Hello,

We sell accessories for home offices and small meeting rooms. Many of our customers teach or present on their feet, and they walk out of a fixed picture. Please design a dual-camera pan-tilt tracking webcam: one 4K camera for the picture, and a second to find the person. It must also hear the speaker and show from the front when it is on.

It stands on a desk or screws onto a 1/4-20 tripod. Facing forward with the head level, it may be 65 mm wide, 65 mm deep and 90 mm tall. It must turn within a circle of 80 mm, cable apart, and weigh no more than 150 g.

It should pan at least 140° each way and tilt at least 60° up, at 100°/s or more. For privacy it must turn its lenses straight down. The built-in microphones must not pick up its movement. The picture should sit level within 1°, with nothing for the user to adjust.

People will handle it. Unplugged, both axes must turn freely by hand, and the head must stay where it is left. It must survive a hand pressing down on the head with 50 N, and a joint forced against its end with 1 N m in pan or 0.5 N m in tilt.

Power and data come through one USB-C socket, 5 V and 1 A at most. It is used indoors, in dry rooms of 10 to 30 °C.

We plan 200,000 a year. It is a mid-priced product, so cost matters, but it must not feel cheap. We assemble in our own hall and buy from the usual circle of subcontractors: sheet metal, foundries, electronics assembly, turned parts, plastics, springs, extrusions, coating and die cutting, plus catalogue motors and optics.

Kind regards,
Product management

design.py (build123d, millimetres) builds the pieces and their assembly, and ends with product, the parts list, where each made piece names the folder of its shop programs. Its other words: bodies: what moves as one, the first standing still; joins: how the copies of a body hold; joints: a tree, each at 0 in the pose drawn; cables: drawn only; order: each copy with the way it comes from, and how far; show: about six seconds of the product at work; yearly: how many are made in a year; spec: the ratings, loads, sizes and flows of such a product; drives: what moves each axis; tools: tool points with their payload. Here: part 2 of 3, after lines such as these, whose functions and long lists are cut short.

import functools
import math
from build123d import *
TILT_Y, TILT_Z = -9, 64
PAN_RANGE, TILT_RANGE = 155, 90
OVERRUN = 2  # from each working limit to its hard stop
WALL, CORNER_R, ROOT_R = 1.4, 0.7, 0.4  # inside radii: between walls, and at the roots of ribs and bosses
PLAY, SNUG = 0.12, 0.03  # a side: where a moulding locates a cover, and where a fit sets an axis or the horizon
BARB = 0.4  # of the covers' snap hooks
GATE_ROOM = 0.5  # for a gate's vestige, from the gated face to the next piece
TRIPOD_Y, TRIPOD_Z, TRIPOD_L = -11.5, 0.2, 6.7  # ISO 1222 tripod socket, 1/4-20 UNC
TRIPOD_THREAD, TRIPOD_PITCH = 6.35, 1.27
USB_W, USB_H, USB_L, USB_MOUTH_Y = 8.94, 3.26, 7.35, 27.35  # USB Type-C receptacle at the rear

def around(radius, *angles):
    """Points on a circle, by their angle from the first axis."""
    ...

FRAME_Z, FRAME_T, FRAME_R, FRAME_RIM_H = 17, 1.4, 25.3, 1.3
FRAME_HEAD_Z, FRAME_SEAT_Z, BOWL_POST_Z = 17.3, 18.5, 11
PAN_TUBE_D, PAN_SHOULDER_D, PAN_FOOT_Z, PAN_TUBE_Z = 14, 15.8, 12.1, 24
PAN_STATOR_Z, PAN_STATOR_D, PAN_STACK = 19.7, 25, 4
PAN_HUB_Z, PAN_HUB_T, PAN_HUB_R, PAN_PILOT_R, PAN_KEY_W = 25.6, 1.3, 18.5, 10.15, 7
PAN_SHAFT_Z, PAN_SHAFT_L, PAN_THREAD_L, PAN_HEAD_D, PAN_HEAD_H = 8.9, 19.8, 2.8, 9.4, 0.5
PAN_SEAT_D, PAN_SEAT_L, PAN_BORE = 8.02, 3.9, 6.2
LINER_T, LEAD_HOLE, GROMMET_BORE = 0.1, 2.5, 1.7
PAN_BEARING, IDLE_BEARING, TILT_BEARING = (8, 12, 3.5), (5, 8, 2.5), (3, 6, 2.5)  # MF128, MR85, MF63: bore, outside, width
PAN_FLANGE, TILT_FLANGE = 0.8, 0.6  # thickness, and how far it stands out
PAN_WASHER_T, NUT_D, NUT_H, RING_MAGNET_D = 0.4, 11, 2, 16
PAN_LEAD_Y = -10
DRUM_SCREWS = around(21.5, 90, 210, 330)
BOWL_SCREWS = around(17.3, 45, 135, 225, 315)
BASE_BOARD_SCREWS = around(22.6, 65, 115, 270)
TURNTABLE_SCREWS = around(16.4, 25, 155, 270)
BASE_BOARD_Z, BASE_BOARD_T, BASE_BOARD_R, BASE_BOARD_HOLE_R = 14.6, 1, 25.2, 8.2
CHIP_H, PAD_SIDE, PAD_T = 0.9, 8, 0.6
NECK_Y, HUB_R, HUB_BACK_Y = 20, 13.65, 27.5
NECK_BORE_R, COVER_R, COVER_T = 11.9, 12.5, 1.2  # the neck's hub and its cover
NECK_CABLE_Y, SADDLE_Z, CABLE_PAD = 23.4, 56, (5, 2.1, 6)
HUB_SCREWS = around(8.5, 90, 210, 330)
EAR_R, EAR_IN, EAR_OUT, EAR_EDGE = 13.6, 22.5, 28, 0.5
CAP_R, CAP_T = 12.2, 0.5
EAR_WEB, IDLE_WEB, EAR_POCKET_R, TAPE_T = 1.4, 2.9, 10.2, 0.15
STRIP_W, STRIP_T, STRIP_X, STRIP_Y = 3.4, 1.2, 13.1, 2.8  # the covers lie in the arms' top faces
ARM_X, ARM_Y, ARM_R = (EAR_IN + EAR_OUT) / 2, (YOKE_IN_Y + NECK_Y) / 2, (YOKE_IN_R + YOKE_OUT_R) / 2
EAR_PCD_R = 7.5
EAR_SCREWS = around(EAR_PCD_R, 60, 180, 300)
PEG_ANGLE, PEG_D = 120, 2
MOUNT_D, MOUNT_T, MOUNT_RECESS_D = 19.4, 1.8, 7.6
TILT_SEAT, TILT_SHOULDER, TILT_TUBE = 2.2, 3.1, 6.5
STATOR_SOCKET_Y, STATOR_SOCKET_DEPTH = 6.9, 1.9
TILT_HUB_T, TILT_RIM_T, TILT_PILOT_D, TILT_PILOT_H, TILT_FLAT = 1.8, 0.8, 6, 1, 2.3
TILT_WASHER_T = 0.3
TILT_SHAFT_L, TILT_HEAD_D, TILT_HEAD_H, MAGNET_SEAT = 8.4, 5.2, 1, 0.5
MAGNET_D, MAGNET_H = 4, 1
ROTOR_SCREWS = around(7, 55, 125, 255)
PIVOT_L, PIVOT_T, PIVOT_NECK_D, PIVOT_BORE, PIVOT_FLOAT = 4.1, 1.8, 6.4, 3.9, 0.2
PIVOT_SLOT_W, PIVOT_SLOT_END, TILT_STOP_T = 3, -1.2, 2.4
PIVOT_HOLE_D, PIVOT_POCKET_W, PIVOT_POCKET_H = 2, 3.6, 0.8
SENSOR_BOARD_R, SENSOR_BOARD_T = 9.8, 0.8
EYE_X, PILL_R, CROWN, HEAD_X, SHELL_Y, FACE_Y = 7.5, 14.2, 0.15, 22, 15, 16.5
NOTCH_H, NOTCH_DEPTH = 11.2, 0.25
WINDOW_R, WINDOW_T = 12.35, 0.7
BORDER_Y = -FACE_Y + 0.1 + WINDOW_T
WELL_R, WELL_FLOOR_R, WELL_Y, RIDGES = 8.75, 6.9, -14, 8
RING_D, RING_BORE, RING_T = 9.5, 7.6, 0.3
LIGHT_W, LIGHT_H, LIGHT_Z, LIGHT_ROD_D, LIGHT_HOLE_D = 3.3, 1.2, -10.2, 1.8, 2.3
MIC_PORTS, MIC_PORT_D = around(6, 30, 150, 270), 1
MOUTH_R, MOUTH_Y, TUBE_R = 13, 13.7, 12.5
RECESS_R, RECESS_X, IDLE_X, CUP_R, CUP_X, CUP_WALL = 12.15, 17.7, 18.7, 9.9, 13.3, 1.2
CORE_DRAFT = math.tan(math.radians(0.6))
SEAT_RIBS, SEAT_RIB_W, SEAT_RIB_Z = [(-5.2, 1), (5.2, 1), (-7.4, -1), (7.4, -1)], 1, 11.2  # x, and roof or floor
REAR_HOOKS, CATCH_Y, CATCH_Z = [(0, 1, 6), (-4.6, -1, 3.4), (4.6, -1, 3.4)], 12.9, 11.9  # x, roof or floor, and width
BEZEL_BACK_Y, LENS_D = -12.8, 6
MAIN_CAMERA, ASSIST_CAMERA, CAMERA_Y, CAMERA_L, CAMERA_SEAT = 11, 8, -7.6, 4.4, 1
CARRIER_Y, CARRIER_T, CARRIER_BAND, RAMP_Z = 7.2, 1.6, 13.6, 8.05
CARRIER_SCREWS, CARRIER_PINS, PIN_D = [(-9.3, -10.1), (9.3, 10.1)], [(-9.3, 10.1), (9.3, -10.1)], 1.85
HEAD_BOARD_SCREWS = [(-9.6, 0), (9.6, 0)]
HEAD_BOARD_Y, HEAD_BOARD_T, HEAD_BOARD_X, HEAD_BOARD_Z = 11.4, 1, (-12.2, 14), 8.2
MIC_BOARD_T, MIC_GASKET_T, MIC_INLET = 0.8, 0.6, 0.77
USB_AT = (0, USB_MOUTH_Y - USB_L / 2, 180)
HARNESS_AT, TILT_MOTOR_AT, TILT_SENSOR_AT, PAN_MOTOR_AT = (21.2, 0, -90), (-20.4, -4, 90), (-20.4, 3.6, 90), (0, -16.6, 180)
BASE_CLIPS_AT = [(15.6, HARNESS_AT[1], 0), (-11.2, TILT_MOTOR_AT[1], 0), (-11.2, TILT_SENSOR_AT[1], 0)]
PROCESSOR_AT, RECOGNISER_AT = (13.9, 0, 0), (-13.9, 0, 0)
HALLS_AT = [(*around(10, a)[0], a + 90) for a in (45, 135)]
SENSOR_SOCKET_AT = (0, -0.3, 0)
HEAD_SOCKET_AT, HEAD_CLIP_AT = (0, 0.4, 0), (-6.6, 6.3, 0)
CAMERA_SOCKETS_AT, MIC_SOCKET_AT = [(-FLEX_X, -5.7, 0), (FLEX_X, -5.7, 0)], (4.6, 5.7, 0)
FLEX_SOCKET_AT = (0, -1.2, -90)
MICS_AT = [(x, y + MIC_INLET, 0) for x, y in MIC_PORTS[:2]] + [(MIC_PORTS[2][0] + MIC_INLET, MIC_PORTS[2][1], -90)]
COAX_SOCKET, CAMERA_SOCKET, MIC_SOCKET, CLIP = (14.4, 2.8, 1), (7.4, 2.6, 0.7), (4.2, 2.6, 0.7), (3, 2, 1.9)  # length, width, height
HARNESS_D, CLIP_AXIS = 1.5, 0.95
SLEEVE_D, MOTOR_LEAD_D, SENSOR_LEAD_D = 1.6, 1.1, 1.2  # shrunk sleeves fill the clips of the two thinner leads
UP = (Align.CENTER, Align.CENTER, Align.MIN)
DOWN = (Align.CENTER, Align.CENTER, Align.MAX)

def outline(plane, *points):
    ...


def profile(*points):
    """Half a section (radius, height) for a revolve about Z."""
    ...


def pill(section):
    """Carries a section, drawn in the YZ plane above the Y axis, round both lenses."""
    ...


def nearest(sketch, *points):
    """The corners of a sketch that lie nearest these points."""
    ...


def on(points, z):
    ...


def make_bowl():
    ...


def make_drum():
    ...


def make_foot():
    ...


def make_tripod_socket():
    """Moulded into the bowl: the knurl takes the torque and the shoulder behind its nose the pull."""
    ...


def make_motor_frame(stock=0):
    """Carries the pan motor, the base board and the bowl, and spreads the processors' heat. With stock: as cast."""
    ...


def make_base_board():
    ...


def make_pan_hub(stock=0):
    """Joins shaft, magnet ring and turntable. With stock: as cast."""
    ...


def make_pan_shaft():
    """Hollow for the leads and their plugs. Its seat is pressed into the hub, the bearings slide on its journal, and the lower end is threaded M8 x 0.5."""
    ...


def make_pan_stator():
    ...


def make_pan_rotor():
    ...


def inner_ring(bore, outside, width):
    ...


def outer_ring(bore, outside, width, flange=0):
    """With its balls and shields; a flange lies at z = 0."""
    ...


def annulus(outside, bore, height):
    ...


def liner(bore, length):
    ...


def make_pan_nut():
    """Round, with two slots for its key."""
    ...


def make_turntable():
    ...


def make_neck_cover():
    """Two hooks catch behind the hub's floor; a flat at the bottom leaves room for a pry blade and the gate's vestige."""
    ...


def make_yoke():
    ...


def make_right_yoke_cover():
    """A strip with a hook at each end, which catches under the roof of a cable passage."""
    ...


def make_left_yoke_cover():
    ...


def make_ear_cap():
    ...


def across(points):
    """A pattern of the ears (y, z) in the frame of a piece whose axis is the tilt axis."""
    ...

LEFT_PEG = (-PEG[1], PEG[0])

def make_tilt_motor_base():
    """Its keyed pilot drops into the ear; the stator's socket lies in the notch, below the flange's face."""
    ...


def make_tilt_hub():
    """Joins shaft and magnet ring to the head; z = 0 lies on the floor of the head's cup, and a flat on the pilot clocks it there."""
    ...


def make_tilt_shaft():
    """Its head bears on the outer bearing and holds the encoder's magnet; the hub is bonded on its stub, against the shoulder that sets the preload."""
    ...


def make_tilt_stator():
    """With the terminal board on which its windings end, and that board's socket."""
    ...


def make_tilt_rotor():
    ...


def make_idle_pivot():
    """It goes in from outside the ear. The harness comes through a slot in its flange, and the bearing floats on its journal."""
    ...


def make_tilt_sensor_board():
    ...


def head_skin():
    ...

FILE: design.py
def cup_floor_x(y):
    """The inner face of the motor cup's floor leans away from the parting of the cores."""
    return CUP_X - CUP_WALL - 0.1 + abs(y) * CORE_DRAFT


def side_cup(radius, x):
    """The outside of a cup that reaches in to x, from the side where x lies."""
    way = math.copysign(1, x)
    lean = way * 20 * CORE_DRAFT
    with BuildPart() as cup:
        Cylinder(radius, 60, rotation=(0, 90, 0))
        extrude(outline(Plane.XY, (x + lean, -20), (x, 0), (x + lean, 20), (way * 30, 20), (way * 30, -20)), amount=20, both=True, mode=Mode.INTERSECT)
    return cup.part


def along_wall(x, way, width, *points):
    """A section (y, height), carried across a stretch of the head's upper (way 1) or lower side (-1)."""
    with BuildPart() as piece:
        extrude(outline(Plane.YZ.offset(x), *[(y, way * z) for y, z in points]), amount=width / 2, both=True)
    return piece.part


@functools.cache
def head_room():
    """Inside the shell, between the side cups and round the carrier's bosses, the bezel's seats and the rear cover's catches."""
    flare = TUBE_R + MOUTH_Y * CORE_DRAFT
    side = [(MOUTH_Y, flare), (MOUTH_Y, MOUTH_R), (FACE_Y, MOUTH_R), (FACE_Y, 0)]
    with BuildPart() as room:
        add(pill(outline(Plane.YZ, *[(-y, r) for y, r in side[::-1]], (0, TUBE_R), *side)))
        for x in (RECESS_X - CUP_WALL - 0.1, CUP_WALL + 0.1 - IDLE_X):
            add(side_cup(RECESS_R + CUP_WALL, x), mode=Mode.SUBTRACT)
        add(side_cup(CUP_R + CUP_WALL, cup_floor_x(0)), mode=Mode.SUBTRACT)
        for x, z in CARRIER_SCREWS + CARRIER_PINS:
            sections = []
            for y, width in ((0, 3.5), (CARRIER_Y, 3.3)):
                with BuildSketch(Plane.XZ.offset(-y), mode=Mode.PRIVATE) as boss:
                    SlotCenterPoint((x, z + math.copysign(2, z)), (x, z), width)
                sections.append(boss.sketch)
            loft(sections, ruled=True, mode=Mode.SUBTRACT)
        with Locations(Plane.XZ.offset(-CARRIER_Y)):
            with Locations(*CARRIER_SCREWS):
                Cone(0.74, 0.67, CARRIER_Y, align=UP)
            with Locations(*CARRIER_PINS):
                Cylinder(PIN_D / 2, CARRIER_T - 0.4, align=DOWN, mode=Mode.SUBTRACT)
                with Locations((0, 0, 0.4 - CARRIER_T)):
                    Cone(PIN_D / 2 - 0.3, PIN_D / 2, 0.3, align=DOWN, mode=Mode.SUBTRACT)
        # the bezel stops on the front ends of four ribs; the upper two also place the microphone board
        for x, way in SEAT_RIBS:
            with BuildSketch(Plane.XZ.offset(MOUTH_Y)):
                with Locations((x, way * (SEAT_RIB_Z + 1.2))):
                    Rectangle(SEAT_RIB_W, 2.4)
            extrude(amount=-MOUTH_Y, taper=-0.5, mode=Mode.SUBTRACT)
        for x, way, width in REAR_HOOKS:
            add(along_wall(x, way, width, (0, TUBE_R), (CATCH_Y, TUBE_R - CATCH_Y * CORE_DRAFT), (CATCH_Y, CATCH_Z), (CATCH_Y + 0.3, CATCH_Z), (MOUTH_Y, CATCH_Z + BARB),
                           (MOUTH_Y, MOUTH_R), (0, MOUTH_R)), mode=Mode.SUBTRACT)
    return room.part


@functools.cache
def motor_pocket():
    with BuildPart() as pocket:
        revolve(outline(Plane.XY, (CUP_X, 0), (CUP_X, CUP_R - 0.1), (RECESS_X, CUP_R), (RECESS_X, RECESS_R - 0.1), (HEAD_X, RECESS_R), (HEAD_X, 0)), Axis.X)
        with BuildSketch(Plane.YZ.offset(CUP_X)):
            Circle(TILT_PILOT_D / 2 + SNUG)
            with Locations((TILT_FLAT + SNUG, 0)):
                Rectangle(2, TILT_PILOT_D, align=(Align.MIN, Align.CENTER), mode=Mode.SUBTRACT)
            with Locations(*ROTOR_SCREWS):
                Circle(0.9)
        extrude(amount=-2)
    return pocket.part


@functools.cache
def idle_pocket():
    """Round the bearing's boss; its two ribs are the tilt stops. The driver reaches the motor's screws through its floor."""
    seat, lip = IDLE_BEARING[1] / 2 + SNUG, -IDLE_X - IDLE_BEARING[2]
    swing = TILT_RANGE + OVERRUN + math.degrees(math.asin((PEG_D + TILT_STOP_T) / 2 / EAR_PCD_R))
    with BuildPart() as pocket:
        revolve(outline(Plane.XY, (2 - IDLE_X, 0), (2 - IDLE_X, 3.5), (-IDLE_X, 3.5), (-IDLE_X, seat), (lip + 0.3, seat), (lip, seat + 0.2), (lip, 5.1), (-IDLE_X, 5.15),
                        (-IDLE_X, RECESS_R - 0.1), (-HEAD_X, RECESS_R), (-HEAD_X, 0)), Axis.X)
        with BuildSketch(Plane.YZ.offset(lip)):
            for angle in (PEG_ANGLE - swing, PEG_ANGLE + swing):
                with Locations(*around(9, angle)):
                    Rectangle(8.8, TILT_STOP_T, rotation=angle)
        extrude(amount=IDLE_BEARING[2], mode=Mode.SUBTRACT)
        with Locations(Plane.YZ.offset(-IDLE_X)), Locations(*ROTOR_SCREWS):
            Cylinder(1.8, 2, align=UP)
    return pocket.part


def notch():
    """Where the snout meets the right ear, the blend gives way to a shallow relief."""
    with BuildPart() as relief:
        with Locations((HEAD_X, 1 - SHELL_Y, 0)):
            Box(6, 5, NOTCH_H)
        with Locations((EYE_X, 0, 0)):
            Cylinder(PILL_R - NOTCH_DEPTH, 40, rotation=(90, 0, 0), mode=Mode.SUBTRACT)
        Cylinder(EAR_R - NOTCH_DEPTH, 60, rotation=(0, 90, 0), mode=Mode.SUBTRACT)
    return relief.part


def make_head_shell():
    with BuildPart() as shell:
        add(head_skin())
        add(notch(), mode=Mode.SUBTRACT)
        mirror(notch(), about=Plane.YZ, mode=Mode.SUBTRACT)
        for hollow in (head_room(), motor_pocket(), idle_pocket()):
            add(hollow, mode=Mode.SUBTRACT)
        with Locations(*on(MIC_PORTS, TUBE_R - 1)):
            Cylinder(MIC_PORT_D / 2, 4, align=UP, mode=Mode.SUBTRACT)
    return shell.part


def make_front_rim():
    with BuildSketch(Plane.YZ) as section:
        Polygon((-SHELL_Y, WINDOW_R + PLAY), (-SHELL_Y, PILL_R - 0.1), (-SHELL_Y - 0.1, PILL_R), (-FACE_Y, PILL_R - 0.03), (-FACE_Y, WINDOW_R + PLAY), align=None)
        fillet(section.vertices().group_by(Axis.X)[0].sort_by(Axis.Y)[-1], 0.9)
    return pill(section.sketch)


def make_bezel():
    """Seat of the window, with a ridged well that keeps stray light from the lenses."""
    run, drop = (WELL_R - WELL_FLOOR_R) / (RIDGES - 1), (WELL_Y - BORDER_Y) / RIDGES
    ridges = [(BORDER_Y + (k + step) * drop, WELL_R - k * run) for k in range(RIDGES) for step in (0, 1)]
    with BuildPart() as bezel:
        add(pill(outline(Plane.YZ, (BEZEL_BACK_Y, 0), (BEZEL_BACK_Y, 7.5), (-MOUTH_Y, 8.2), (-MOUTH_Y, MOUTH_R - PLAY - 0.15), (-MOUTH_Y - 0.3, MOUTH_R - PLAY), (-SHELL_Y, MOUTH_R - PLAY),
                         (-SHELL_Y, WINDOW_R), (BORDER_Y, WINDOW_R), *ridges, (WELL_Y, 0))))
        for x in (-EYE_X, EYE_X):
            eye = outline(Plane.XY, (x, WELL_Y), (x + RING_D / 2 + PLAY, WELL_Y), (x + RING_D / 2 + PLAY, WELL_Y + 0.1), (x + RING_BORE / 2, WELL_Y + 0.1),
                          (x + LENS_D / 2 + 0.35, BEZEL_BACK_Y - 0.5), (x + LENS_D / 2 + 0.35, BEZEL_BACK_Y), (x, BEZEL_BACK_Y))
            revolve(eye, Axis((x, 0, 0), (0, 1, 0)), mode=Mode.SUBTRACT)
        with BuildSketch(Plane.XZ.offset(MOUTH_Y)):
            with Locations((0, LIGHT_Z)):
                SlotOverall(LIGHT_W + 2 * PLAY, LIGHT_H + 2 * PLAY)
        extrude(amount=3, mode=Mode.SUBTRACT)
        # a flat behind the front rim leaves room for the gate's vestige
        with Locations((EYE_X + MOUTH_R, -MOUTH_Y, 0)):
            Box(2 * GATE_ROOM, 2 * (SHELL_Y - MOUTH_Y), MOUTH_R, mode=Mode.SUBTRACT)
    return bezel.part


def make_window():
    return pill(outline(Plane.YZ, (BORDER_Y, 0), (BORDER_Y, WINDOW_R), (BORDER_Y - WINDOW_T, WINDOW_R), (BORDER_Y - WINDOW_T, 0)))


def make_lens_ring():
    return annulus(RING_D, RING_BORE, RING_T)


def make_lens_gasket():
    bore, outside = LENS_D / 2 + 0.3, LENS_D / 2 + 1.5
    with BuildPart() as gasket:
        revolve(profile((bore, 0), (outside, 0), (outside, 0.5), (outside - 0.4, 1), (bore + 0.4, 1), (bore, 0.5)), Axis.Z)
    return gasket.part


def make_light_guide():
    """From the LED on the head board to the window; its axis is Y."""
    with BuildPart() as guide:
        with BuildSketch(Plane.XZ.offset(MOUTH_Y)):
            SlotOverall(LIGHT_W, LIGHT_H)
        extrude(amount=-BORDER_Y - MOUTH_Y - 0.05)
        with BuildSketch(Plane.XZ.offset(MOUTH_Y)):
            SlotOverall(LIGHT_W + 2.4, LIGHT_H + 1.6)
        extrude(amount=-1.2)
        with BuildSketch(Plane.XZ.offset(MOUTH_Y)):
            Circle(LIGHT_ROD_D / 2)
        extrude(amount=-(MOUTH_Y + HEAD_BOARD_Y - 1.1))
        chamfer(guide.faces().sort_by(Axis.Y)[-1].edges(), 0.3)
    return guide.part


def make_rear_cover():
    """Three hooks stand in gaps of its lip; the shell's roof and floor give as they pass their catches."""
    lip, floor, face = MOUTH_R - PLAY, SHELL_Y + 0.3, CATCH_Z - 0.05
    with BuildSketch(Plane.YZ) as section:
        Polygon((floor, 0), (floor, lip - 1.3), (MOUTH_Y + 0.1, lip - 1.25), (MOUTH_Y + 0.1, lip - 0.25), (MOUTH_Y + 0.35, lip), (SHELL_Y, lip), (SHELL_Y, PILL_R - 0.1),
                (SHELL_Y + 0.1, PILL_R), (FACE_Y - 0.1, PILL_R - 0.03), (FACE_Y - 0.1, PILL_R - 1.1), (FACE_Y, PILL_R - 1.2), (FACE_Y, 0), align=None)
        fillet(nearest(section, (FACE_Y, PILL_R)), 0.8)
        fillet(nearest(section, (floor, lip - 1.3)), ROOT_R)
    with BuildPart() as cover:
        add(pill(section.sketch))
        for x, way, width in REAR_HOOKS:
            add(along_wall(x, way, width + 2, (MOUTH_Y, 10), (floor, 10), (floor, face), (SHELL_Y, face), (SHELL_Y, MOUTH_R), (MOUTH_Y, MOUTH_R)), mode=Mode.SUBTRACT)
            add(along_wall(x, way, width, (floor, face), (CATCH_Y + 0.03, face), (CATCH_Y - 0.15, CATCH_Z + BARB), (CATCH_Y - 0.3, CATCH_Z + BARB), (CATCH_Y - 0.9, face - 0.1),
                           (CATCH_Y - 0.9, face - 0.85), (floor, face - 0.9)))
        # a notch in the seam takes a pry blade
        with Locations((0, SHELL_Y, -PILL_R)):
            Box(3, 0.8, 1.6, mode=Mode.SUBTRACT)
    return cover.part


def make_camera_carrier(tapped=True):
    """A plate for the cameras and a plate for the board, joined by a web; a ramp on top presses the microphone board to the roof."""
    face, back, band, web = CAMERA_Y - CAMERA_SEAT, CARRIER_Y + CARRIER_T, CARRIER_BAND / 2, 6
    left, right = -EYE_X - MAIN_CAMERA / 2 - 1.3, 10.4
    with BuildPart() as ramp:
        extrude(outline(Plane.YZ, (face, web), (CARRIER_Y, web), (CARRIER_Y, RAMP_Z + 0.25), (-4.2, RAMP_Z - 0.08), (face, band - 0.06)), amount=3, both=True)
        extrude(outline(Plane.XY, (-1.6, face), (1.6, face), (2.1, CARRIER_Y), (-2.1, CARRIER_Y)), amount=10, mode=Mode.INTERSECT)
    with BuildPart() as carrier:
        with BuildSketch(Plane.XZ.offset(-CARRIER_Y)) as plate:
            Polygon((-11.6, -11.9), (-7.7, -11.9), (-7.7, -7.4), (-2.2, -7.4), (-2.2, -12.1), (2.2, -12.1), (2.2, -7.4), (7.7, -7.4), (7.7, -11.9), (11.6, -11.9),
                    (11.6, 11.9), (6, 11.9), (4.5, 9.4), (-4.5, 9.4), (-6, 11.9), (-11.6, 11.9), align=None)
            fillet([v for v in plate.vertices() if abs(v.X) > 11], 1.8)
            fillet([v for v in plate.vertices() if abs(v.X) < 8 and v.Y < -7], 0.8)
            if tapped:
                for holes, d in ((CARRIER_SCREWS, 2), (CARRIER_PINS, PIN_D + 0.05), ([(0, LIGHT_Z)], LIGHT_HOLE_D)):
                    with Locations(*holes):
                        Circle(d / 2, mode=Mode.SUBTRACT)
        extrude(amount=-CARRIER_T)
        extrude(outline(Plane.XY, (-11.6, CARRIER_Y), (0, CARRIER_Y - 0.4), (11.6, CARRIER_Y)), amount=band, both=True)
        extrude(outline(Plane.XY, (left, face), (right, face), (right, face + 2.2), (0, face + 2.6), (left, face + 2.15)), amount=band, both=True)
        for way in (-1, 1):
            add(along_wall(0, way, 30, (face, band - 0.06), (face + 2, band), (face, band)), mode=Mode.SUBTRACT)
        Box(1.6, 2 * CARRIER_Y, 2 * web)
        fillet([e for e in carrier.edges().filter_by(Axis.Z) if abs(abs(e.center().X) - 0.8) < 0.01], 0.8)
        add(ramp.part)
        with Locations(Plane.XZ.offset(-HEAD_BOARD_Y)), Locations(*HEAD_BOARD_SCREWS):
            Cone(1.7, 1.8, HEAD_BOARD_Y - back, align=UP)
        # each camera is pushed onto the lower wall of its seat while the adhesive sets
        for x, size in ((-EYE_X, MAIN_CAMERA), (EYE_X, ASSIST_CAMERA)):
            with Locations((x, CAMERA_Y, SNUG)):
                Box(size + 2 * PLAY, 2 * CAMERA_SEAT, size + 2 * SNUG, align=(Align.CENTER, Align.MAX, Align.CENTER), mode=Mode.SUBTRACT)
        if tapped:
            with Locations(Plane.XZ.offset(-HEAD_BOARD_Y)), Locations(*HEAD_BOARD_SCREWS):
                Cylinder(0.8, 5.5, align=UP, mode=Mode.SUBTRACT)
    return carrier.part


def camera(size, aperture, steps):
    """Camera module on its back at z = 0; the front element sits in the barrel's stepped funnel."""
    tip, rim = CAMERA_Y - WELL_Y - 0.3, LENS_D / 2 - 0.4
    run = (rim - aperture / 2) / steps
    funnel = [(rim - (k + out) * run, tip - 0.5 / steps * (k + drop)) for k in range(steps) for out, drop in ((0, 0), (0, 0.7))]
    with BuildPart() as module:
        with BuildSketch():
            RectangleRounded(size, size, 0.6)
        extrude(amount=CAMERA_L)
        revolve(profile((0, CAMERA_L), (LENS_D / 2, CAMERA_L), (LENS_D / 2, tip - 0.2), (LENS_D / 2 - 0.2, tip), *funnel,
                        (aperture / 2, tip - 0.5), (aperture / 2, tip - 1), (0, tip - 1)), Axis.Z)
    return module.part


def front_element(aperture):
    seat = CAMERA_Y - WELL_Y - 1.3
    with BuildPart() as lens:
        with BuildSketch(Plane.XZ):
            with BuildLine():
                Polyline((0, seat + 0.8), (0, seat), (aperture / 2, seat), (aperture / 2, seat + 0.45))
                TangentArc((0, seat + 0.8), (aperture / 2, seat + 0.45), tangent=(1, 0))
            make_face()
        revolve(axis=Axis.Z)
    return lens.part


def make_head_board():
    """Its tongue carries the status LED; the harness passes the cut corner."""
    (left, right), z = HEAD_BOARD_X, HEAD_BOARD_Z
    with BuildPart() as board:
        with BuildSketch() as plan:
            Polygon((left, -z), (-2.1, -z), (-2.1, LIGHT_Z - 1.5), (2.1, LIGHT_Z - 1.5), (2.1, -z), (right, -z), (right, z), (-9.2, z), (-9.2, 3.6), (left, 2), align=None)
            fillet(plan.vertices(), 0.6)
            with Locations(*HEAD_BOARD_SCREWS):
                Circle(0.9, mode=Mode.SUBTRACT)
        extrude(amount=HEAD_BOARD_T)
    return board.part


def make_microphone_board():
    """Its tongue lies between two ribs of the roof, and its shoulders stop on their ends."""
    tongue = SEAT_RIBS[1][0] - SEAT_RIB_W / 2 - 0.18
    with BuildPart() as board:
        with BuildSketch() as plan:
            Polygon((-tongue, -8.6), (tongue, -8.6), (tongue, 0), (7.3, 0), (7.3, 6.4), (-7.3, 6.4), (-7.3, 0), (-tongue, 0), align=None)
            fillet([v for v in plan.vertices() if abs(v.X) > 7 or v.Y < -1], 0.8)
            with Locations((-tongue - 0.1, -0.3), (tongue + 0.1, -0.3)):
                Circle(0.5, mode=Mode.SUBTRACT)
            with Locations(*MIC_PORTS):
                Circle(0.25, mode=Mode.SUBTRACT)
        extrude(amount=MIC_BOARD_T)
    return board.part


def make_thermal_pad():
    with BuildPart() as pad:
        with BuildSketch():
            RectangleRounded(PAD_SIDE, PAD_SIDE, 0.8)
        extrude(amount=PAD_T)
    return pad.part


# ---------------------------------------------------------------- bought small parts

def screw(d, length, head_d, head_h):
    """Pan head with a cross recess."""
    with BuildPart() as part:
        revolve(profile((0, -length), (0.38 * d, -length), (d / 2, 0.12 * d - length), (d / 2, 0), (head_d / 2, 0), (head_d / 2, 0.45 * head_h), (0.31 * head_d, head_h), (0, head_h)), Axis.Z)
        with Locations((0, 0, head_h)):
            Box(d, 0.25 * d, 0.6 * head_h, align=DOWN, mode=Mode.SUBTRACT)
            Box(0.25 * d, d, 0.6 * head_h, align=DOWN, mode=Mode.SUBTRACT)
    return part.part


def pin(d, length):
    with BuildPart() as part:
        Cylinder(d / 2, length, align=UP)
        chamfer(part.edges().filter_by(GeomType.CIRCLE), 0.15)
    return part.part


def chip(length, width, height):
    with BuildPart() as part:
        Box(length, width, height, align=UP)
    return part.part


def make_microphone():
    """Bottom port."""
    with BuildPart() as part:
        Box(2.65, 3.5, 1, align=UP)
        with Locations((0, -MIC_INLET)):
            Cylinder(0.2, 0.5, align=UP, mode=Mode.SUBTRACT)
    return part.part


def make_usb_socket():
    """USB Type-C receptacle: mouth 8.34 x 2.56, 6.2 deep, toward -Y."""
    mouth = Plane.XZ.offset(USB_L / 2).shift_origin((0, -USB_L / 2, USB_H / 2))
    with BuildPart() as part:
        with BuildSketch(mouth):
            SlotOverall(USB_W, USB_H)
        extrude(amount=-USB_L)
        with BuildSketch(mouth):
            SlotOverall(8.34, 2.56)
        extrude(amount=-6.2, mode=Mode.SUBTRACT)
        with BuildSketch(mouth.offset(-1.7)):
            Rectangle(6.69, 0.7)
        extrude(amount=-4.5)
    return part.part


def plug_nose(ways, plane, grip=0):
    """JST SH: the nose with its two keys."""
    with BuildSketch(plane) as nose:
        Rectangle(ways + 0.4, 1.8 + grip)
        with Locations((0, -0.45)):
            Rectangle(ways + 1, 0.6)
    return nose.sketch


SIDE_ENTRY = Plane((0, -2.6, 1.5), x_dir=(1, 0, 0), z_dir=(0, -1, 0))
PLUG_BACK = 1.8


def wire_socket(ways, mouth):
    with BuildPart() as part:
        with BuildSketch(mouth):
            Rectangle(ways + 2, 3)
        extrude(amount=-4.25)
        extrude(plug_nose(ways, mouth), amount=-3, mode=Mode.SUBTRACT)
    return part.part


def wire_plug(ways):
    """Without side lugs. Its shoulder is z = 0, and the wires leave toward +Z."""
    with BuildPart() as part:
        Box(ways + 1, 2.8, PLUG_BACK, align=UP)
        extrude(plug_nose(ways, Plane.XY, 0.03), amount=-3)
    return part.part


def make_low_socket(ways):
    """Molex Pico-EZmate: the plug drops in from above, and its wires leave toward -Y."""
    with BuildPart() as part:
        with Locations((0, -0.25)):
            Box(1.2 * ways + 1.8, 4.5, 1.4, align=UP)
        with Locations((0, -0.5, 0.3)):
            Box(1.2 * ways + 0.6, 3.2, 1.4, align=UP, mode=Mode.SUBTRACT)
        with Locations((0, -2, 0.7)):
            Box(1.2 * ways - 0.2, 2, 1, align=UP, mode=Mode.SUBTRACT)
    return part.part


def make_low_plug(ways):
    with BuildPart() as part:
        with Locations((0, -0.5, 0.3)):
            Box(1.2 * ways + 0.63, 3.2, 1.25, align=UP)
    return part.part

def flat_socket(length, width, height):
    """For a plug that is pressed in from above; a key at one end polarises it."""
    with BuildPart() as part:
        Box(length, width, height, align=UP)
        with Locations((0, 0, 0.2)):
            Box(length - 1.2, width - 1, height, align=UP, mode=Mode.SUBTRACT)
        with Locations((length / 2 - 0.6, width / 2 - 0.5, 0)):
            Box(0.8, 0.8, height, align=UP)
    return part.part


def flat_plug(length, width, height):
    """As it sits in its socket, with its shell or stiffener on top."""
    with BuildPart() as part:
        with Locations((0, 0, 0.25)):
            Box(length - 1.17, width - 1, height - 0.25, align=UP)
        with Locations((length / 2 - 0.6, width / 2 - 0.5, 0)):
            Box(0.9, 0.9, height, align=UP, mode=Mode.SUBTRACT)
        with Locations((0, 0, height)):
            Box(length, width, 0.4, align=UP)
    return part.part


def make_cable_clip():
    """A spring channel along X."""
    length, width, height = CLIP
    with BuildPart() as part:
        Box(length, width, height, align=UP)
        with Locations((0, 0, CLIP_AXIS)):
            Cylinder(HARNESS_D / 2, length, rotation=(0, 90, 0), mode=Mode.SUBTRACT)
            Box(length, HARNESS_D - 0.3, height, align=UP, mode=Mode.SUBTRACT)
    return part.part


def make_flex_socket():
    """Hirose FH26: the flex enters from -X."""
    with BuildPart() as part:
        with Locations((-0.25, 0)):
            Box(3.3, 6.6, 1, align=UP)
        with Locations((-1.9, 0, 0.5)):
            Box(3, 5.5, 0.3, mode=Mode.SUBTRACT)
    return part.part


# ---------------------------------------------------------------- places

def at(x, y, z, turn=(0, 0, 0)):
    return Location((x, y, z), turn)


FLIP, FORWARD, REARWARD, LEFTWARD, RIGHTWARD = (0, 180, 0), (90, 0, 0), (-90, 0, 0), (0, -90, 0), (0, 90, 0)
HEAD = at(0, TILT_Y, TILT_Z)
RIGHT_EAR, LEFT_EAR = HEAD * at(EAR_IN, 0, 0, LEFTWARD), HEAD * at(-EAR_IN, 0, 0, RIGHTWARD)
TILT_HUB = EAR_IN - CUP_X
MIC_BOARD_Z = TUBE_R + 0.05 - MIC_GASKET_T
BASE_BOARD = at(0, 0, BASE_BOARD_Z + BASE_BOARD_T, FLIP)
SENSOR_BOARD = RIGHT_EAR * at(0, 0, -EAR_WEB - SENSOR_BOARD_T)
HEAD_BOARD = HEAD * at(0, HEAD_BOARD_Y + HEAD_BOARD_T, 0, FORWARD)
MIC_BOARD = HEAD * at(0, 0, MIC_BOARD_Z, FLIP)


def on_top(board, thickness, place):
    return board * at(place[0], place[1], thickness, (0, 0, place[2]))


def beneath(board, place):
    return board * at(place[0], place[1], 0, (0, 0, place[2])) * at(0, 0, 0, (180, 0, 0))


def on_base_board(place):
    return on_top(BASE_BOARD, BASE_BOARD_T, place)


HEAD_SOCKET = beneath(HEAD_BOARD, HEAD_SOCKET_AT)
IN_CLIP = at(-CLIP[0] / 2, 0, CLIP_AXIS, RIGHTWARD)
STATOR_SOCKET = RIGHT_EAR * at(0, STATOR_SOCKET_Y, STATOR_SOCKET_DEPTH, (180, 0, 0))
PAN_WASHER_Z = PAN_FOOT_Z - PAN_FLANGE - PAN_WASHER_T
PAN_BEARINGS = [at(0, 0, PAN_TUBE_Z + PAN_FLANGE, FLIP), at(0, 0, PAN_FOOT_Z - PAN_FLANGE)]
TILT_BEARINGS = [RIGHT_EAR * at(0, 0, TILT_SEAT - TILT_FLANGE), RIGHT_EAR * at(0, 0, TILT_TUBE + TILT_FLANGE, FLIP)]
IDLE_SEAT = HEAD * at(-IDLE_X, 0, 0, LEFTWARD)
MAIN_EYE, ASSIST_EYE = HEAD * at(-EYE_X, CAMERA_Y, 0, FORWARD), HEAD * at(EYE_X, CAMERA_Y, 0, FORWARD)

if __name__ == "__main__":
    m2x4, m2x5, m16x3, m16x4 = screw(2, 4, 4, 1.6), screw(2, 5, 4, 1.6), screw(1.6, 3, 3.2, 1.3), screw(1.6, 4, 3.2, 1.3)
    pt2x6, pt17x5, pt17x6, pt14x4 = screw(2, 6, 3.5, 1.3), screw(1.7, 5, 3, 1.1), screw(1.7, 6, 3, 1.1), screw(1.4, 4, 2.8, 0.8)
    pan_inner, pan_outer, tilt_inner, tilt_outer = inner_ring(*PAN_BEARING), outer_ring(*PAN_BEARING, PAN_FLANGE), inner_ring(*TILT_BEARING), outer_ring(*TILT_BEARING, TILT_FLANGE)
    socket3, plug3, coax_socket, coax_plug, hall = wire_socket(3, SIDE_ENTRY), wire_plug(3), flat_socket(*COAX_SOCKET), flat_plug(*COAX_SOCKET), chip(1.3, 2.9, 1.1)
    camera_socket, camera_plug, clip, tape = flat_socket(*CAMERA_SOCKET), flat_plug(*CAMERA_SOCKET), make_cable_clip(), annulus(2 * CAP_R - 0.2, 2 * EAR_POCKET_R, TAPE_T)
    ear_cap, lens_ring, lens_gasket, pad, foam = make_ear_cap(), make_lens_ring(), make_lens_gasket(), make_thermal_pad(), chip(*CABLE_PAD)
    microphone, mic_gasket = make_microphone(), annulus(3.6, 1.8, MIC_GASKET_T)
    assembly = Compound(children=[
        Location() * make_bowl(),  # Bowl-1
        Location() * make_drum(),  # Drum-1
        Location() * make_foot(),  # Foot-1
        at(0, TRIPOD_Y, TRIPOD_Z) * make_tripod_socket(),  # Tripod socket-1
        Location() * make_motor_frame(),  # Motor frame-1
        at(0, PAN_LEAD_Y, FRAME_Z - 0.8) * annulus(LEAD_HOLE + 0.06, GROMMET_BORE, 2.4),  # Grommet-1
        *[at(x, y, FRAME_HEAD_Z, FLIP) * pt2x6 for x, y in DRUM_SCREWS],  # Frame screw
        *[at(x, y, BOWL_POST_Z - WALL, FLIP) * m2x5 for x, y in BOWL_SCREWS],  # Bowl screw
        BASE_BOARD * make_base_board(),  # Base board-1
        *[at(x, y, BASE_BOARD_Z, FLIP) * m2x4 for x, y in BASE_BOARD_SCREWS],  # Base board screw
        on_base_board(USB_AT) * make_usb_socket(),  # USB-C socket-1
        *[on_base_board(place) * hall for place in HALLS_AT],  # Hall sensor
        *[on_base_board(place) * socket3 for place in (PAN_MOTOR_AT, TILT_MOTOR_AT)],  # Motor socket
        *[on_base_board(place) * SIDE_ENTRY.location * plug3 for place in (PAN_MOTOR_AT, TILT_MOTOR_AT)],  # Motor plug
        on_base_board(TILT_SENSOR_AT) * wire_socket(4, SIDE_ENTRY),  # Sensor socket-1
        on_base_board(TILT_SENSOR_AT) * SIDE_ENTRY.location * wire_plug(4),  # Sensor plug-1
        on_base_board(HARNESS_AT) * coax_socket,  # Harness socket-1
        on_base_board(HARNESS_AT) * coax_plug,  # Harness plug-1
        *[on_base_board(place) * clip for place in BASE_CLIPS_AT],  # Cable clip
        on_base_board(BASE_CLIPS_AT[1]) * IN_CLIP * annulus(SLEEVE_D, MOTOR_LEAD_D, CLIP[0]),  # Motor lead sleeve-1
        on_base_board(BASE_CLIPS_AT[2]) * IN_CLIP * annulus(SLEEVE_D, SENSOR_LEAD_D, CLIP[0]),  # Sensor lead sleeve-1
        beneath(BASE_BOARD, PROCESSOR_AT) * chip(10, 10, CHIP_H),  # Image processor-1
        beneath(BASE_BOARD, RECOGNISER_AT) * chip(7, 7, CHIP_H),  # Recognition processor-1
        *[at(-x, y, FRAME_Z - PAD_T + 0.05) * pad for x, y, _ in (PROCESSOR_AT, RECOGNISER_AT)],  # Thermal pad
        at(0, 0, PAN_STATOR_Z) * make_pan_stator(),  # Pan stator-1
        at(0, 0, PAN_HUB_Z, FLIP) * make_pan_rotor(),  # Pan rotor-1
        *[place * pan_outer for place in PAN_BEARINGS],  # Pan bearing outer ring
        *[place * pan_inner for place in PAN_BEARINGS],  # Pan bearing inner ring
        Location() * make_pan_hub(),  # Pan hub-1
        at(0, 0, PAN_SHAFT_Z) * make_pan_shaft(),  # Pan shaft-1
        at(0, 0, PAN_WASHER_Z) * annulus(9.8, 8.1, PAN_WASHER_T),  # Pan wave washer-1
        at(0, 0, PAN_WASHER_Z - NUT_H) * make_pan_nut(),  # Pan nut-1
        at(0, 0, PAN_WASHER_Z - NUT_H) * annulus(RING_MAGNET_D, NUT_D + 0.05, NUT_H),  # Pan encoder magnet-1
        at(0, 0, PAN_SHAFT_Z) * liner(PAN_BORE, PAN_SHAFT_L + PAN_HEAD_H),  # Pan cable bush-1
        Location() * make_turntable(),  # Turntable-1
        *[at(x, y, PAN_HUB_Z, FLIP) * pt17x5 for x, y in TURNTABLE_SCREWS],  # Turntable screw
        Location() * make_neck_cover(),  # Neck cover-1
        at(0, HUB_BACK_Y - COVER_T - CABLE_PAD[1] / 2, SADDLE_Z - CABLE_PAD[2] / 2) * foam,  # Cable pad-1
        at(0, 0, TILT_Z) * make_yoke(),  # Yoke-1
        *[at(x, NECK_Y + WALL, TILT_Z + z, REARWARD) * pt2x6 for x, z in HUB_SCREWS],  # Yoke screw
        at(0, 0, TILT_Z) * make_right_yoke_cover(),  # Right yoke cover-1
        at(0, 0, TILT_Z) * make_left_yoke_cover(),  # Left yoke cover-1
        *[ear * at(0, 0, EAR_IN - EAR_OUT) * ear_cap for ear in (RIGHT_EAR, LEFT_EAR)],  # Ear cap
        *[ear * at(0, 0, EAR_IN - EAR_OUT + CAP_T) * tape for ear in (RIGHT_EAR, LEFT_EAR)],  # Cap tape
        RIGHT_EAR * make_tilt_motor_base(),  # Tilt motor base-1
        RIGHT_EAR * at(0, 0, TILT_SHOULDER) * make_tilt_stator(),  # Tilt stator-1
        STATOR_SOCKET * make_low_plug(3),  # Stator plug-1
        RIGHT_EAR * at(0, 0, TILT_HUB - TILT_RIM_T, FLIP) * make_tilt_rotor(),  # Tilt rotor-1
        RIGHT_EAR * at(0, 0, TILT_HUB) * make_tilt_hub(),  # Tilt hub-1
        TILT_BEARINGS[0] * make_tilt_shaft(),  # Tilt shaft-1
        *[place * tilt_outer for place in TILT_BEARINGS],  # Tilt bearing outer ring
        *[place * tilt_inner for place in TILT_BEARINGS],  # Tilt bearing inner ring
        RIGHT_EAR * at(0, 0, TILT_TUBE + TILT_FLANGE) * annulus(4.2, 3.1, TILT_WASHER_T),  # Tilt wave washer-1
        TILT_BEARINGS[0] * at(0, 0, MAGNET_SEAT - TILT_HEAD_H - MAGNET_H) * pin(MAGNET_D, MAGNET_H),  # Tilt encoder magnet-1
        *[HEAD * at(cup_floor_x(y), y, z, LEFTWARD) * m16x3 for y, z in ROTOR_SCREWS],  # Rotor screw
        SENSOR_BOARD * make_tilt_sensor_board(),  # Tilt sensor board-1
        on_top(SENSOR_BOARD, SENSOR_BOARD_T, (0, 0, 0)) * chip(3, 3, 0.75),  # Angle sensor-1
        beneath(SENSOR_BOARD, SENSOR_SOCKET_AT) * make_low_socket(4),  # Low socket-1
        beneath(SENSOR_BOARD, SENSOR_SOCKET_AT) * make_low_plug(4),  # Low plug-1
        *[SENSOR_BOARD * at(x, y, 0, FLIP) * m16x4 for x, y in across(EAR_SCREWS)],  # Motor screw
        LEFT_EAR * at(*LEFT_PEG, -IDLE_WEB - PIVOT_T) * pin(PEG_D, 8),  # Stop peg-1
        LEFT_EAR * make_idle_pivot(),  # Idle pivot-1
        LEFT_EAR * at(0, 0, PIVOT_SLOT_END) * liner(PIVOT_BORE, PIVOT_L - PIVOT_SLOT_END),  # Tilt cable bush-1
        *[LEFT_EAR * at(x, y, PIVOT_POCKET_H - IDLE_WEB - PIVOT_T, FLIP) * pt14x4 for x, y in across(EAR_SCREWS)],  # Pivot screw
        IDLE_SEAT * outer_ring(*IDLE_BEARING),  # Idle bearing outer ring-1
        IDLE_SEAT * inner_ring(*IDLE_BEARING),  # Idle bearing inner ring-1
        HEAD * make_head_shell(),  # Head shell-1
        HEAD * make_front_rim(),  # Front rim-1
        HEAD * make_bezel(),  # Bezel-1
        HEAD * make_window(),  # Window-1
        *[HEAD * at(x, WELL_Y + 0.1, 0, FORWARD) * lens_ring for x in (-EYE_X, EYE_X)],  # Lens ring
        *[eye * at(0, 0, CAMERA_L - 0.1) * lens_gasket for eye in (MAIN_EYE, ASSIST_EYE)],  # Lens gasket
        HEAD * at(0, 0, LIGHT_Z) * make_light_guide(),  # Light guide-1
        HEAD * make_rear_cover(),  # Rear cover-1
        HEAD * make_camera_carrier(),  # Camera carrier-1
        *[HEAD * at(x, CARRIER_Y + CARRIER_T, z, REARWARD) * pt17x6 for x, z in CARRIER_SCREWS],  # Carrier screw
        MAIN_EYE * camera(MAIN_CAMERA, 3.2, 3),  # Main camera-1
        MAIN_EYE * front_element(3.2),  # Main lens-1
        ASSIST_EYE * camera(ASSIST_CAMERA, 2.2, 1),  # Assist camera-1
        ASSIST_EYE * front_element(2.2),  # Assist lens-1
        HEAD_BOARD * make_head_board(),  # Head board-1
        *[HEAD_BOARD * at(x, y, 0, FLIP) * m16x4 for x, y in HEAD_BOARD_SCREWS],  # Head board screw
        HEAD_SOCKET * coax_socket,  # Head socket-1
        HEAD_SOCKET * coax_plug,  # Harness plug-2
        beneath(HEAD_BOARD, HEAD_CLIP_AT) * clip,  # Cable clip-4
        *[beneath(HEAD_BOARD, place) * camera_socket for place in CAMERA_SOCKETS_AT],  # Camera socket
        *[beneath(HEAD_BOARD, place) * camera_plug for place in CAMERA_SOCKETS_AT],  # Camera plug
        beneath(HEAD_BOARD, MIC_SOCKET_AT) * flat_socket(*MIC_SOCKET),  # Microphone socket-1
        beneath(HEAD_BOARD, MIC_SOCKET_AT) * flat_plug(*MIC_SOCKET),  # Microphone plug-1
        MIC_BOARD * make_microphone_board(),  # Microphone board-1
        on_top(MIC_BOARD, MIC_BOARD_T, FLEX_SOCKET_AT) * make_flex_socket(),  # Flex socket-1
        HEAD * at(0, FLEX_SOCKET_AT[1] + CABLE_PAD[2] / 2, RAMP_Z + CABLE_PAD[1] / 2, FORWARD) * foam,  # Microphone pad-1
        *[on_top(MIC_BOARD, MIC_BOARD_T, place) * microphone for place in MICS_AT],  # Microphone
        *[HEAD * at(x, y, MIC_BOARD_Z) * mic_gasket for x, y in MIC_PORTS],  # Microphone gasket
    ])


# ---------------------------------------------------------------- product

PX, NX, PY, NY, PZ, NZ = [1, 0, 0], [-1, 0, 0], [0, 1, 0], [0, -1, 0], [0, 0, 1], [0, 0, -1]
GREY, BLACK = "#3c3d40 paint", "#0e0e10 plastic"


def copies(name, count):
    return [f"{name}-{k + 1}" for k in range(count)]


def made(name, material, finish, **more):
    return {name: {"folder": name.lower().replace(" ", "_"), "material": material, "finish": finish, **more}}


def bought(what, material, finish, grams, **more):
    return {"bought": what, "material": material, "finish": finish, "grams": grams, **more}


def plastite(d, length):
    thread = {"male": True, "d": d, "pitch": -round(0.32 * d, 2), "from": [0, 0, 0], "to": [0, 0, -length]}
    return {"bought": f"thread-forming screw for plastics {d} x {length}, pan head, cross recess", "material": "steel", "finish": "blackened steel", "threads": [thread]}


def tapped(d, pitch, starts, reach):
    return [{"male": False, "d": d, "pitch": pitch, "from": list(p), "to": [a + b for a, b in zip(p, reach)]} for p in starts]


def put(names, way, travel):
    return {"put": [names] if isinstance(names, str) else names, "from": way, "travel": travel}


def up_the_neck(x, side, lift):
    """A cable's way from the top of the pan shaft to the end of a yoke arm."""
    z = TILT_Z + lift
    way = [([x, 3.9, 30.9], PY), ([x, 14, 31.5], [0, 1, 0.08]), ([x, 20.5, 34.4], [0, 1, 1]), ([x, NECK_CABLE_Y, 41], PZ), ([x, NECK_CABLE_Y, z - 5.4], PZ),
           ([x + side * 1.4, 19.8, z - 0.45], [side * 0.5, -1, 0.35]), ([x + side * 6.6, ARM_Y, z], [side, 0, 0]), ([side * (ARM_X - ARM_R), ARM_Y, z], [side, 0, 0]),
           ([side * ARM_X, ARM_Y - ARM_R, z], NY), ([side * ARM_X, STRIP_Y + 1.5, z], NY)]
    return [["turntable", point, direction] for point, direction in way]


def down_from_the_clip(place, x, y):
    """A tilt lead's way from its plug, through its clip and in a slack loop round the encoder's magnet, up the pan shaft."""
    row = place[1]
    way = [([-place[0] - PLUG_REACH, row, PLUG_Z], NX), ([CLIP_X + 1.5, row, CLIP_Z], NX), ([CLIP_X - 1.4, row, CLIP_Z], NX), ([7.5, row * 1.4, 11.4], [0, row / 8, -1]),
           ([7.5, row * 1.6, 8.6], NZ), ([4.5, row * 0.9, 4.4], [-1, -row / 4, 0]), ([x, y, PAN_SHAFT_Z], PZ)]
    return [["base", point, direction] for point, direction in way] + [["turntable", [x, y, 27.4], PZ]]


def lead(d, colours, first_row, last_row, way):
    """Cores that lie round a common way, and fan out along the row of their terminals at both ends."""
    count, cores = len(colours), []
    lay = around(d / 2 / math.sin(math.pi / count), *range(0, 360, 360 // count))
    for k, (colour, (u, v)) in enumerate(zip(colours, lay)):
        side, before, through = Vector(first_row).normalized(), Vector(way[0][2]), []
        for step, (body, point, direction) in enumerate(way):
            along = Vector(direction).normalized()
            side, before = side - (before + along) * (side.dot(along) / (1 + before.dot(along))), along
            row = {0: first_row, len(way) - 1: last_row}.get(step)
            shift = Vector(row) * ((count - 1) / 2 - k) if row else side * u + side.cross(along) * v
            through.append([body, [round(c, 2) for c in Vector(point) + shift], direction])
        cores.append({"d": d, "finish": f"{colour} rubber", "through": through})
    return cores


def in_head(*way):
    return [["head", [x, TILT_Y + y, TILT_Z + z], direction] for (x, y, z), direction in way]


def camera_flex(x, size):
    return in_head(((x, -9.2, -size / 2), NZ), ((x, -9.2, -7.6), NZ), ((x, -7.8, -9), PY), ((x, 12.3, -9), PY), ((x, FLEX_Y, -8), PZ),
                   ((x, FLEX_Y, CAMERA_SOCKETS_AT[0][1] - CAMERA_SOCKET[1] / 2), PZ))


PLUG_Z, CLIP_Z, CLIP_X = BASE_BOARD_Z - SIDE_ENTRY.origin.Z, BASE_BOARD_Z - CLIP_AXIS, -BASE_CLIPS_AT[1][0]
PLUG_REACH = PLUG_BACK - SIDE_ENTRY.origin.Y
FLEX_Y, HEAD_CLIP_Y = HEAD_BOARD_Y + HEAD_BOARD_T + CAMERA_SOCKET[2] + 0.1, HEAD_BOARD_Y + HEAD_BOARD_T + CLIP_AXIS
PAN_MOTOR = "frameless gimbal motor 2504, 12 slots, 14 poles, 5 V, 12 ohm, 45 mN m/A"
TILT_MOTOR = "frameless gimbal motor 1503, 9 slots, 12 poles, 5 V, 12 ohm, 16 mN m/A, with Pico-EZmate socket"
MAIN_MODULE, ASSIST_MODULE = "autofocus camera module, 1/2.55 inch, f/1.8, 73 degrees, with flex", "fixed-focus camera module, 1/5 inch, with flex"
MF128, MF63, MR85 = "flanged ball bearing MF128ZZ 8 x 12 x 3.5", "flanged ball bearing MF63ZZ 3 x 6 x 2.5", "ball bearing MR85ZZ 5 x 8 x 2.5"
PHASES = ["red", "yellow", "blue"]
YOKE_COVERS = ["Right yoke cover-1", "Left yoke cover-1"]
SLEEVE, SLEEVES = "thin-wall heat-shrink sleeve, polyolefin, 3 long, shrunk onto its lead", ["Motor lead sleeve-1", "Sensor lead sleeve-1"]
COAX_RECEPTACLE = "micro-coaxial receptacle, 30 ways, 0.4 pitch, 0.2 A a way"
BASE_BOARD_PARTS = ["USB-C socket-1", "Sensor socket-1", "Harness socket-1", *copies("Motor socket", 2), *copies("Hall sensor", 2), *copies("Cable clip", 3)]
HEAD_BOARD_PARTS = ["Head socket-1", "Microphone socket-1", "Cable clip-4", *copies("Camera socket", 2)]
PROCESSORS = ["Image processor-1", "Recognition processor-1"]

product = {
    "name": "Dual-camera pan-tilt tracking webcam",
    "yearly": 200000,
    "pieces": {
        **made("Bowl", "PC-ABS", GREY),
        **made("Drum", "PC-ABS", GREY),
        **made("Foot", "rubber EPDM", "#2e2f31 rubber"),
        **made("Tripod socket", "brass C360", "nickel", threads=tapped(TRIPOD_THREAD, TRIPOD_PITCH, [(0, 0, 0)], (0, 0, TRIPOD_L))),
        **made("Motor frame", "aluminium A380", "aluminium", threads=tapped(2, 0.4, on(BOWL_SCREWS, BOWL_POST_Z), (0, 0, 7)) + tapped(2, 0.4, on(BASE_BOARD_SCREWS, BASE_BOARD_Z + BASE_BOARD_T), (0, 0, 4))),
        **made("Base board", "FR4", "green"),
        **made("Pan hub", "aluminium A380", "aluminium"),
        **made("Pan shaft", "stainless steel 303", "stainless steel", threads=[{"male": True, "d": PAN_BEARING[0], "pitch": 0.5, "from": [0, 0, 0], "to": [0, 0, PAN_THREAD_L]}]),
        **made("Turntable", "PBT-GF30", GREY),
        **made("Neck cover", "PC-ABS", GREY),
        **made("Yoke", "PBT-GF30", GREY),
        **made("Right yoke cover", "PC-ABS", GREY),
        **made("Left yoke cover", "PC-ABS", GREY),
        **made("Ear cap", "aluminium 5052-H32", "#46484c anodised aluminium"),
        **made("Tilt motor base", "aluminium 6061-T6", "aluminium", threads=tapped(1.6, 0.35, on(across(EAR_SCREWS), 0), (0, 0, MOUNT_T))),
        **made("Tilt hub", "aluminium 6061-T6", "aluminium", threads=tapped(1.6, 0.35, on(across(ROTOR_SCREWS), 0), (0, 0, -TILT_HUB_T))),
        **made("Tilt shaft", "stainless steel 303", "stainless steel"),
        **made("Idle pivot", "aluminium 6061-T6", "aluminium"),
        **made("Tilt sensor board", "FR4", "green"),
        **made("Head shell", "PC-ABS", GREY),
        **made("Front rim", "PC-ABS", GREY),
        **made("Bezel", "PC", BLACK),
        **made("Lens ring", "aluminium 5052-H32", "#e2e2e4 anodised aluminium"),
        **made("Lens gasket", "silicone", "black rubber"),
        **made("Light guide", "PC", "#3ce83c plastic"),
        **made("Rear cover", "PC-ABS", GREY),
        **made("Camera carrier", "aluminium A380", "aluminium", threads=tapped(1.6, 0.35, [(x, HEAD_BOARD_Y, z) for x, z in HEAD_BOARD_SCREWS], (0, -4, 0))),
        **made("Head board", "FR4", "green"),
        **made("Microphone board", "FR4", "green"),
        "Thermal pad": bought("self-adhesive thermal gap pad 8 x 8 x 0.6, filled acrylic rubber, 3 W/m K", "rubber", "#8fb4d8 rubber", 0.1),
        "Cap tape": bought("double-sided acrylic tape 0.15, die-cut ring 24.2 x 20.4", "plastic", "black plastic", 0.02),
        "Window": bought("cover glass 0.7, toughened and anti-reflection coated, cut to size", "glass", "clear", 1.5),
        "Pan stator": bought(PAN_MOTOR, "steel", "copper", 9.5),
        "Pan rotor": bought(PAN_MOTOR, "steel", "blackened steel", 5.8),
        "Tilt stator": bought(TILT_MOTOR, "steel", "copper", 2.9),
        "Tilt rotor": bought(TILT_MOTOR, "steel", "blackened steel", 2.5),
        "Pan bearing outer ring": bought(MF128, "steel", "steel", 0.8),
        "Pan bearing inner ring": bought(MF128, "steel", "steel", 0.35),
        "Tilt bearing outer ring": bought(MF63, "steel", "steel", 0.24),
        "Tilt bearing inner ring": bought(MF63, "steel", "steel", 0.09),
        "Idle bearing outer ring": bought(MR85, "steel", "steel", 0.26),
        "Idle bearing inner ring": bought(MR85, "steel", "steel", 0.14),
        # the wave washers are drawn flat, at their fitted heights
        "Pan wave washer": bought("wave washer 8.1 x 9.8, free height 0.8", "spring steel", "steel", 0.02),
        "Tilt wave washer": bought("wave washer 3.1 x 4.2, free height 0.5", "spring steel", "steel", 0.01),
        "Pan nut": bought("slotted round nut M8 x 0.5, 11 x 2", "brass", "brass", 0.7, threads=tapped(PAN_BEARING[0], 0.5, [(0, 0, 0)], (0, 0, NUT_H))),
        "Pan cable bush": bought("polyimide tube 6.15 x 5.95, 20.3 long", "plastic", "orange plastic", 0.05),
        "Tilt cable bush": bought("polyimide tube 3.85 x 3.65, 5.3 long", "plastic", "orange plastic", 0.01),
        "Grommet": bought("silicone sleeve grommet 2.6 x 1.7 x 2.4", "silicone", "black rubber", 0.01),
        "Motor lead sleeve": bought(SLEEVE, "rubber", "black rubber", 0.01),
        "Sensor lead sleeve": bought(SLEEVE, "rubber", "black rubber", 0.01),
        "Cable pad": bought("self-adhesive foam pad 5 x 6 x 3", "foam", "black rubber", 0.02),  # drawn as the neck cover squeezes it, by 30 %, onto the cables
        "Microphone pad": bought("self-adhesive foam pad 5 x 6 x 3, with a slip film", "foam", "black rubber", 0.02),  # drawn as the carrier squeezes it, by 30 %
        "Cable clip": bought("surface-mount cable clip for 1.5 mm", "phosphor bronze", "tin", 0.03),
        "Pan encoder magnet": bought("encoder ring magnet 16 x 11 x 2, sintered NdFeB N35H, diametrically magnetised", "NdFeB", "nickel", 1.6),
        "Tilt encoder magnet": bought("encoder disc magnet 4 x 1, NdFeB, diametrically magnetised", "NdFeB", "nickel", 0.1),
        "Hall sensor": bought("linear Hall sensor DRV5055A3, SOT-23", "plastic", "black plastic", 0.01),
        "Angle sensor": bought("magnetic angle encoder MT6701, QFN-16", "plastic", "black plastic", 0.02),
        "Main camera": bought(MAIN_MODULE, "plastic", "#2a2a2c plastic", 1.3),
        "Main lens": bought(MAIN_MODULE, "glass", "#27305c plastic", 0.02),
        "Assist camera": bought(ASSIST_MODULE, "plastic", "#2a2a2c plastic", 0.5),
        "Assist lens": bought(ASSIST_MODULE, "glass", "#27305c plastic", 0.01),
        "Image processor": bought("4K image processor with USB and stacked memory, QFN-88, 0.9 W", "plastic", "black plastic", 0.25),
        "Recognition processor": bought("neural processor, QFN-56, 0.3 W", "plastic", "black plastic", 0.13),
        "Microphone": bought("MEMS microphone SPH0641, bottom port", "steel", "nickel", 0.03),
        "Microphone gasket": bought("self-adhesive acoustic gasket with mesh 3.6 x 1.8 x 0.85", "foam", "black rubber", 0.01),  # drawn squeezed, by 30 %
        "USB-C socket": bought("USB-C receptacle GCT USB4105, 5 V 3 A", "stainless steel", "stainless steel", 0.6),
        "Motor socket": bought("JST SH header SM03B-SRSS, 1 A", "plastic", "ivory plastic", 0.06),
        "Motor plug": bought("JST SH plug SHR-03V-S, 1 A", "plastic", "white plastic", 0.04),
        "Sensor socket": bought("JST SH header SM04B-SRSS, 1 A", "plastic", "ivory plastic", 0.07),
        "Sensor plug": bought("JST SH plug SHR-04V-S, 1 A", "plastic", "white plastic", 0.05),
        "Harness socket": bought(COAX_RECEPTACLE, "plastic", "black plastic", 0.06),
        "Head socket": bought(COAX_RECEPTACLE, "plastic", "black plastic", 0.06),
        "Harness plug": bought("micro-coaxial plug, 30 ways, 0.4 pitch, with soldered ground bar, for AWG 42 to 44", "plastic", "nickel", 0.08),
        "Camera socket": bought("board-to-board receptacle, 24 ways, 0.4 pitch, 0.3 A a way", "plastic", "black plastic", 0.02),
        "Camera plug": bought("board-to-board plug, 24 ways, 0.4 pitch, on the camera's flex", "plastic", "orange plastic", 0.03),
        "Microphone socket": bought("board-to-board receptacle, 8 ways, 0.4 pitch, 0.3 A a way", "plastic", "black plastic", 0.01),
        "Microphone plug": bought("board-to-board plug, 8 ways, 0.4 pitch, on the microphones' flex", "plastic", "orange plastic", 0.02),
        "Stator plug": bought("Molex Pico-EZmate plug 78172, 3 ways", "plastic", "white plastic", 0.02),
        "Low socket": bought("Molex Pico-EZmate header 78171, 4 ways", "plastic", "black plastic", 0.04),
        "Low plug": bought("Molex Pico-EZmate plug 78172, 4 ways", "plastic", "white plastic", 0.03),
        "Flex socket": bought("flex connector Hirose FH26-17S", "plastic", "ivory plastic", 0.04),
        "Frame screw": plastite(2, 6),
        "Yoke screw": plastite(2, 6),
        "Turntable screw": plastite(1.7, 5),
        "Carrier screw": plastite(1.7, 6),
        "Pivot screw": plastite(1.4, 4),
        # the machine screws come with a thread-locking patch
        "Bowl screw": {"bought": "ISO7045 M2x5"},
        "Base board screw": {"bought": "ISO7045 M2x4"},
        "Rotor screw": {"bought": "ISO7045 M1.6x3"},
        "Motor screw": {"bought": "ISO7045 M1.6x4"},
        "Head board screw": {"bought": "ISO7045 M1.6x4"},
        "Stop peg": {"bought": "ISO2338 2x8"},
    },
    "bodies": {
        "base": ["Drum-1"],
        "turntable": ["Turntable-1", "Neck cover-1", "Yoke-1", "Pan hub-1", "Pan shaft-1", "Pan rotor-1", "Pan wave washer-1", "Pan encoder magnet-1", "Pan nut-1",
                      "Tilt motor base-1", "Tilt stator-1", "Tilt sensor board-1", "Angle sensor-1", "Low socket-1", "Low plug-1", "Idle pivot-1", "Idle bearing inner ring-1",
                      "Stop peg-1", "Pan cable bush-1", "Tilt cable bush-1", "Stator plug-1", "Cable pad-1", *copies("Pan bearing inner ring", 2), *copies("Tilt bearing outer ring", 2),
                      *copies("Turntable screw", 3), *copies("Yoke screw", 3), *YOKE_COVERS, *copies("Ear cap", 2), *copies("Motor screw", 3), *copies("Pivot screw", 3), *copies("Cap tape", 2)],
        "head": ["Head shell-1", "Front rim-1", "Bezel-1", "Window-1", "Light guide-1", "Rear cover-1", "Camera carrier-1", "Main camera-1", "Main lens-1", "Assist camera-1",
                 "Assist lens-1", "Head board-1", *HEAD_BOARD_PARTS, "Harness plug-2", "Microphone plug-1", "Microphone board-1", "Flex socket-1", "Microphone pad-1", "Tilt hub-1",
                 "Tilt rotor-1", "Tilt shaft-1", "Tilt wave washer-1", "Tilt encoder magnet-1", "Idle bearing outer ring-1", *copies("Tilt bearing inner ring", 2),
                 *copies("Rotor screw", 3), *copies("Lens ring", 2), *copies("Lens gasket", 2), *copies("Carrier screw", 2), *copies("Head board screw", 2),
                 *copies("Camera plug", 2), *copies("Microphone", 3), *copies("Microphone gasket", 3)],
    },

    "joins": [
        ["Rear cover-1", "Head shell-1", "snap"], ["Neck cover-1", "Turntable-1", "snap"], *[[c, "Yoke-1", "snap"] for c in YOKE_COVERS],
        *[[a, b, "snap"] for a, b in zip(SLEEVES, ["Cable clip-2", "Cable clip-3"])],
        # Foot, pads and gaskets are self-adhesive; the rest is liquid adhesive, and the nut is thread-locked once the preload is set
        *[[a, b, "glue"] for a, b in [
            ("Foot-1", "Bowl-1"), ("Pan stator-1", "Motor frame-1"), ("Pan rotor-1", "Pan hub-1"), ("Pan nut-1", "Pan shaft-1"), ("Pan encoder magnet-1", "Pan nut-1"),
            ("Pan cable bush-1", "Pan shaft-1"), ("Tilt cable bush-1", "Idle pivot-1"), ("Cable pad-1", "Neck cover-1"), ("Microphone pad-1", "Flex socket-1"),
            ("Tilt stator-1", "Tilt motor base-1"), ("Tilt rotor-1", "Tilt hub-1"), ("Tilt shaft-1", "Tilt hub-1"), ("Tilt encoder magnet-1", "Tilt shaft-1"),
            ("Idle bearing outer ring-1", "Head shell-1"), ("Bezel-1", "Head shell-1"), ("Front rim-1", "Head shell-1"), ("Window-1", "Bezel-1"), ("Light guide-1", "Bezel-1"),
            ("Main camera-1", "Camera carrier-1"), ("Assist camera-1", "Camera carrier-1"), *zip(copies("Thermal pad", 2), PROCESSORS),
            *zip(copies("Ear cap", 2), copies("Cap tape", 2)), *[(c, "Yoke-1") for c in copies("Cap tape", 2)], *[(c, "Bezel-1") for c in copies("Lens ring", 2)],
            *[(c, other) for c in copies("Microphone gasket", 3) for other in ("Head shell-1", "Microphone board-1")]]],
        ["Bowl-1", "Tripod socket-1", "overmould"],
        # The flanged outer rings are a light push fit, kept on their flanges by the preload; the inner rings slide on their journals.
        *[[a, b, "press"] for a, b in [
            ("Pan shaft-1", "Pan hub-1"), ("Grommet-1", "Motor frame-1"), ("Stop peg-1", "Idle pivot-1"),
            *[(c, "Motor frame-1") for c in copies("Pan bearing outer ring", 2)], *[(c, "Tilt motor base-1") for c in copies("Tilt bearing outer ring", 2)]]],
        # plugs hold by their contacts' friction and a detent, and pull out by hand
        *[[a, b, "press"] for a, b in [
            *zip(copies("Motor plug", 2), copies("Motor socket", 2)), ("Sensor plug-1", "Sensor socket-1"), ("Harness plug-1", "Harness socket-1"),
            ("Harness plug-2", "Head socket-1"), ("Low plug-1", "Low socket-1"), ("Stator plug-1", "Tilt stator-1"), ("Microphone plug-1", "Microphone socket-1"),
            *zip(copies("Camera plug", 2), copies("Camera socket", 2))]],
        *[[c, "Base board-1", "solder"] for c in BASE_BOARD_PARTS + PROCESSORS],
        *[[c, "Tilt sensor board-1", "solder"] for c in ["Angle sensor-1", "Low socket-1"]],
        *[[c, "Head board-1", "solder"] for c in HEAD_BOARD_PARTS],
        *[[c, "Microphone board-1", "solder"] for c in ["Flex socket-1", *copies("Microphone", 3)]],
    ],
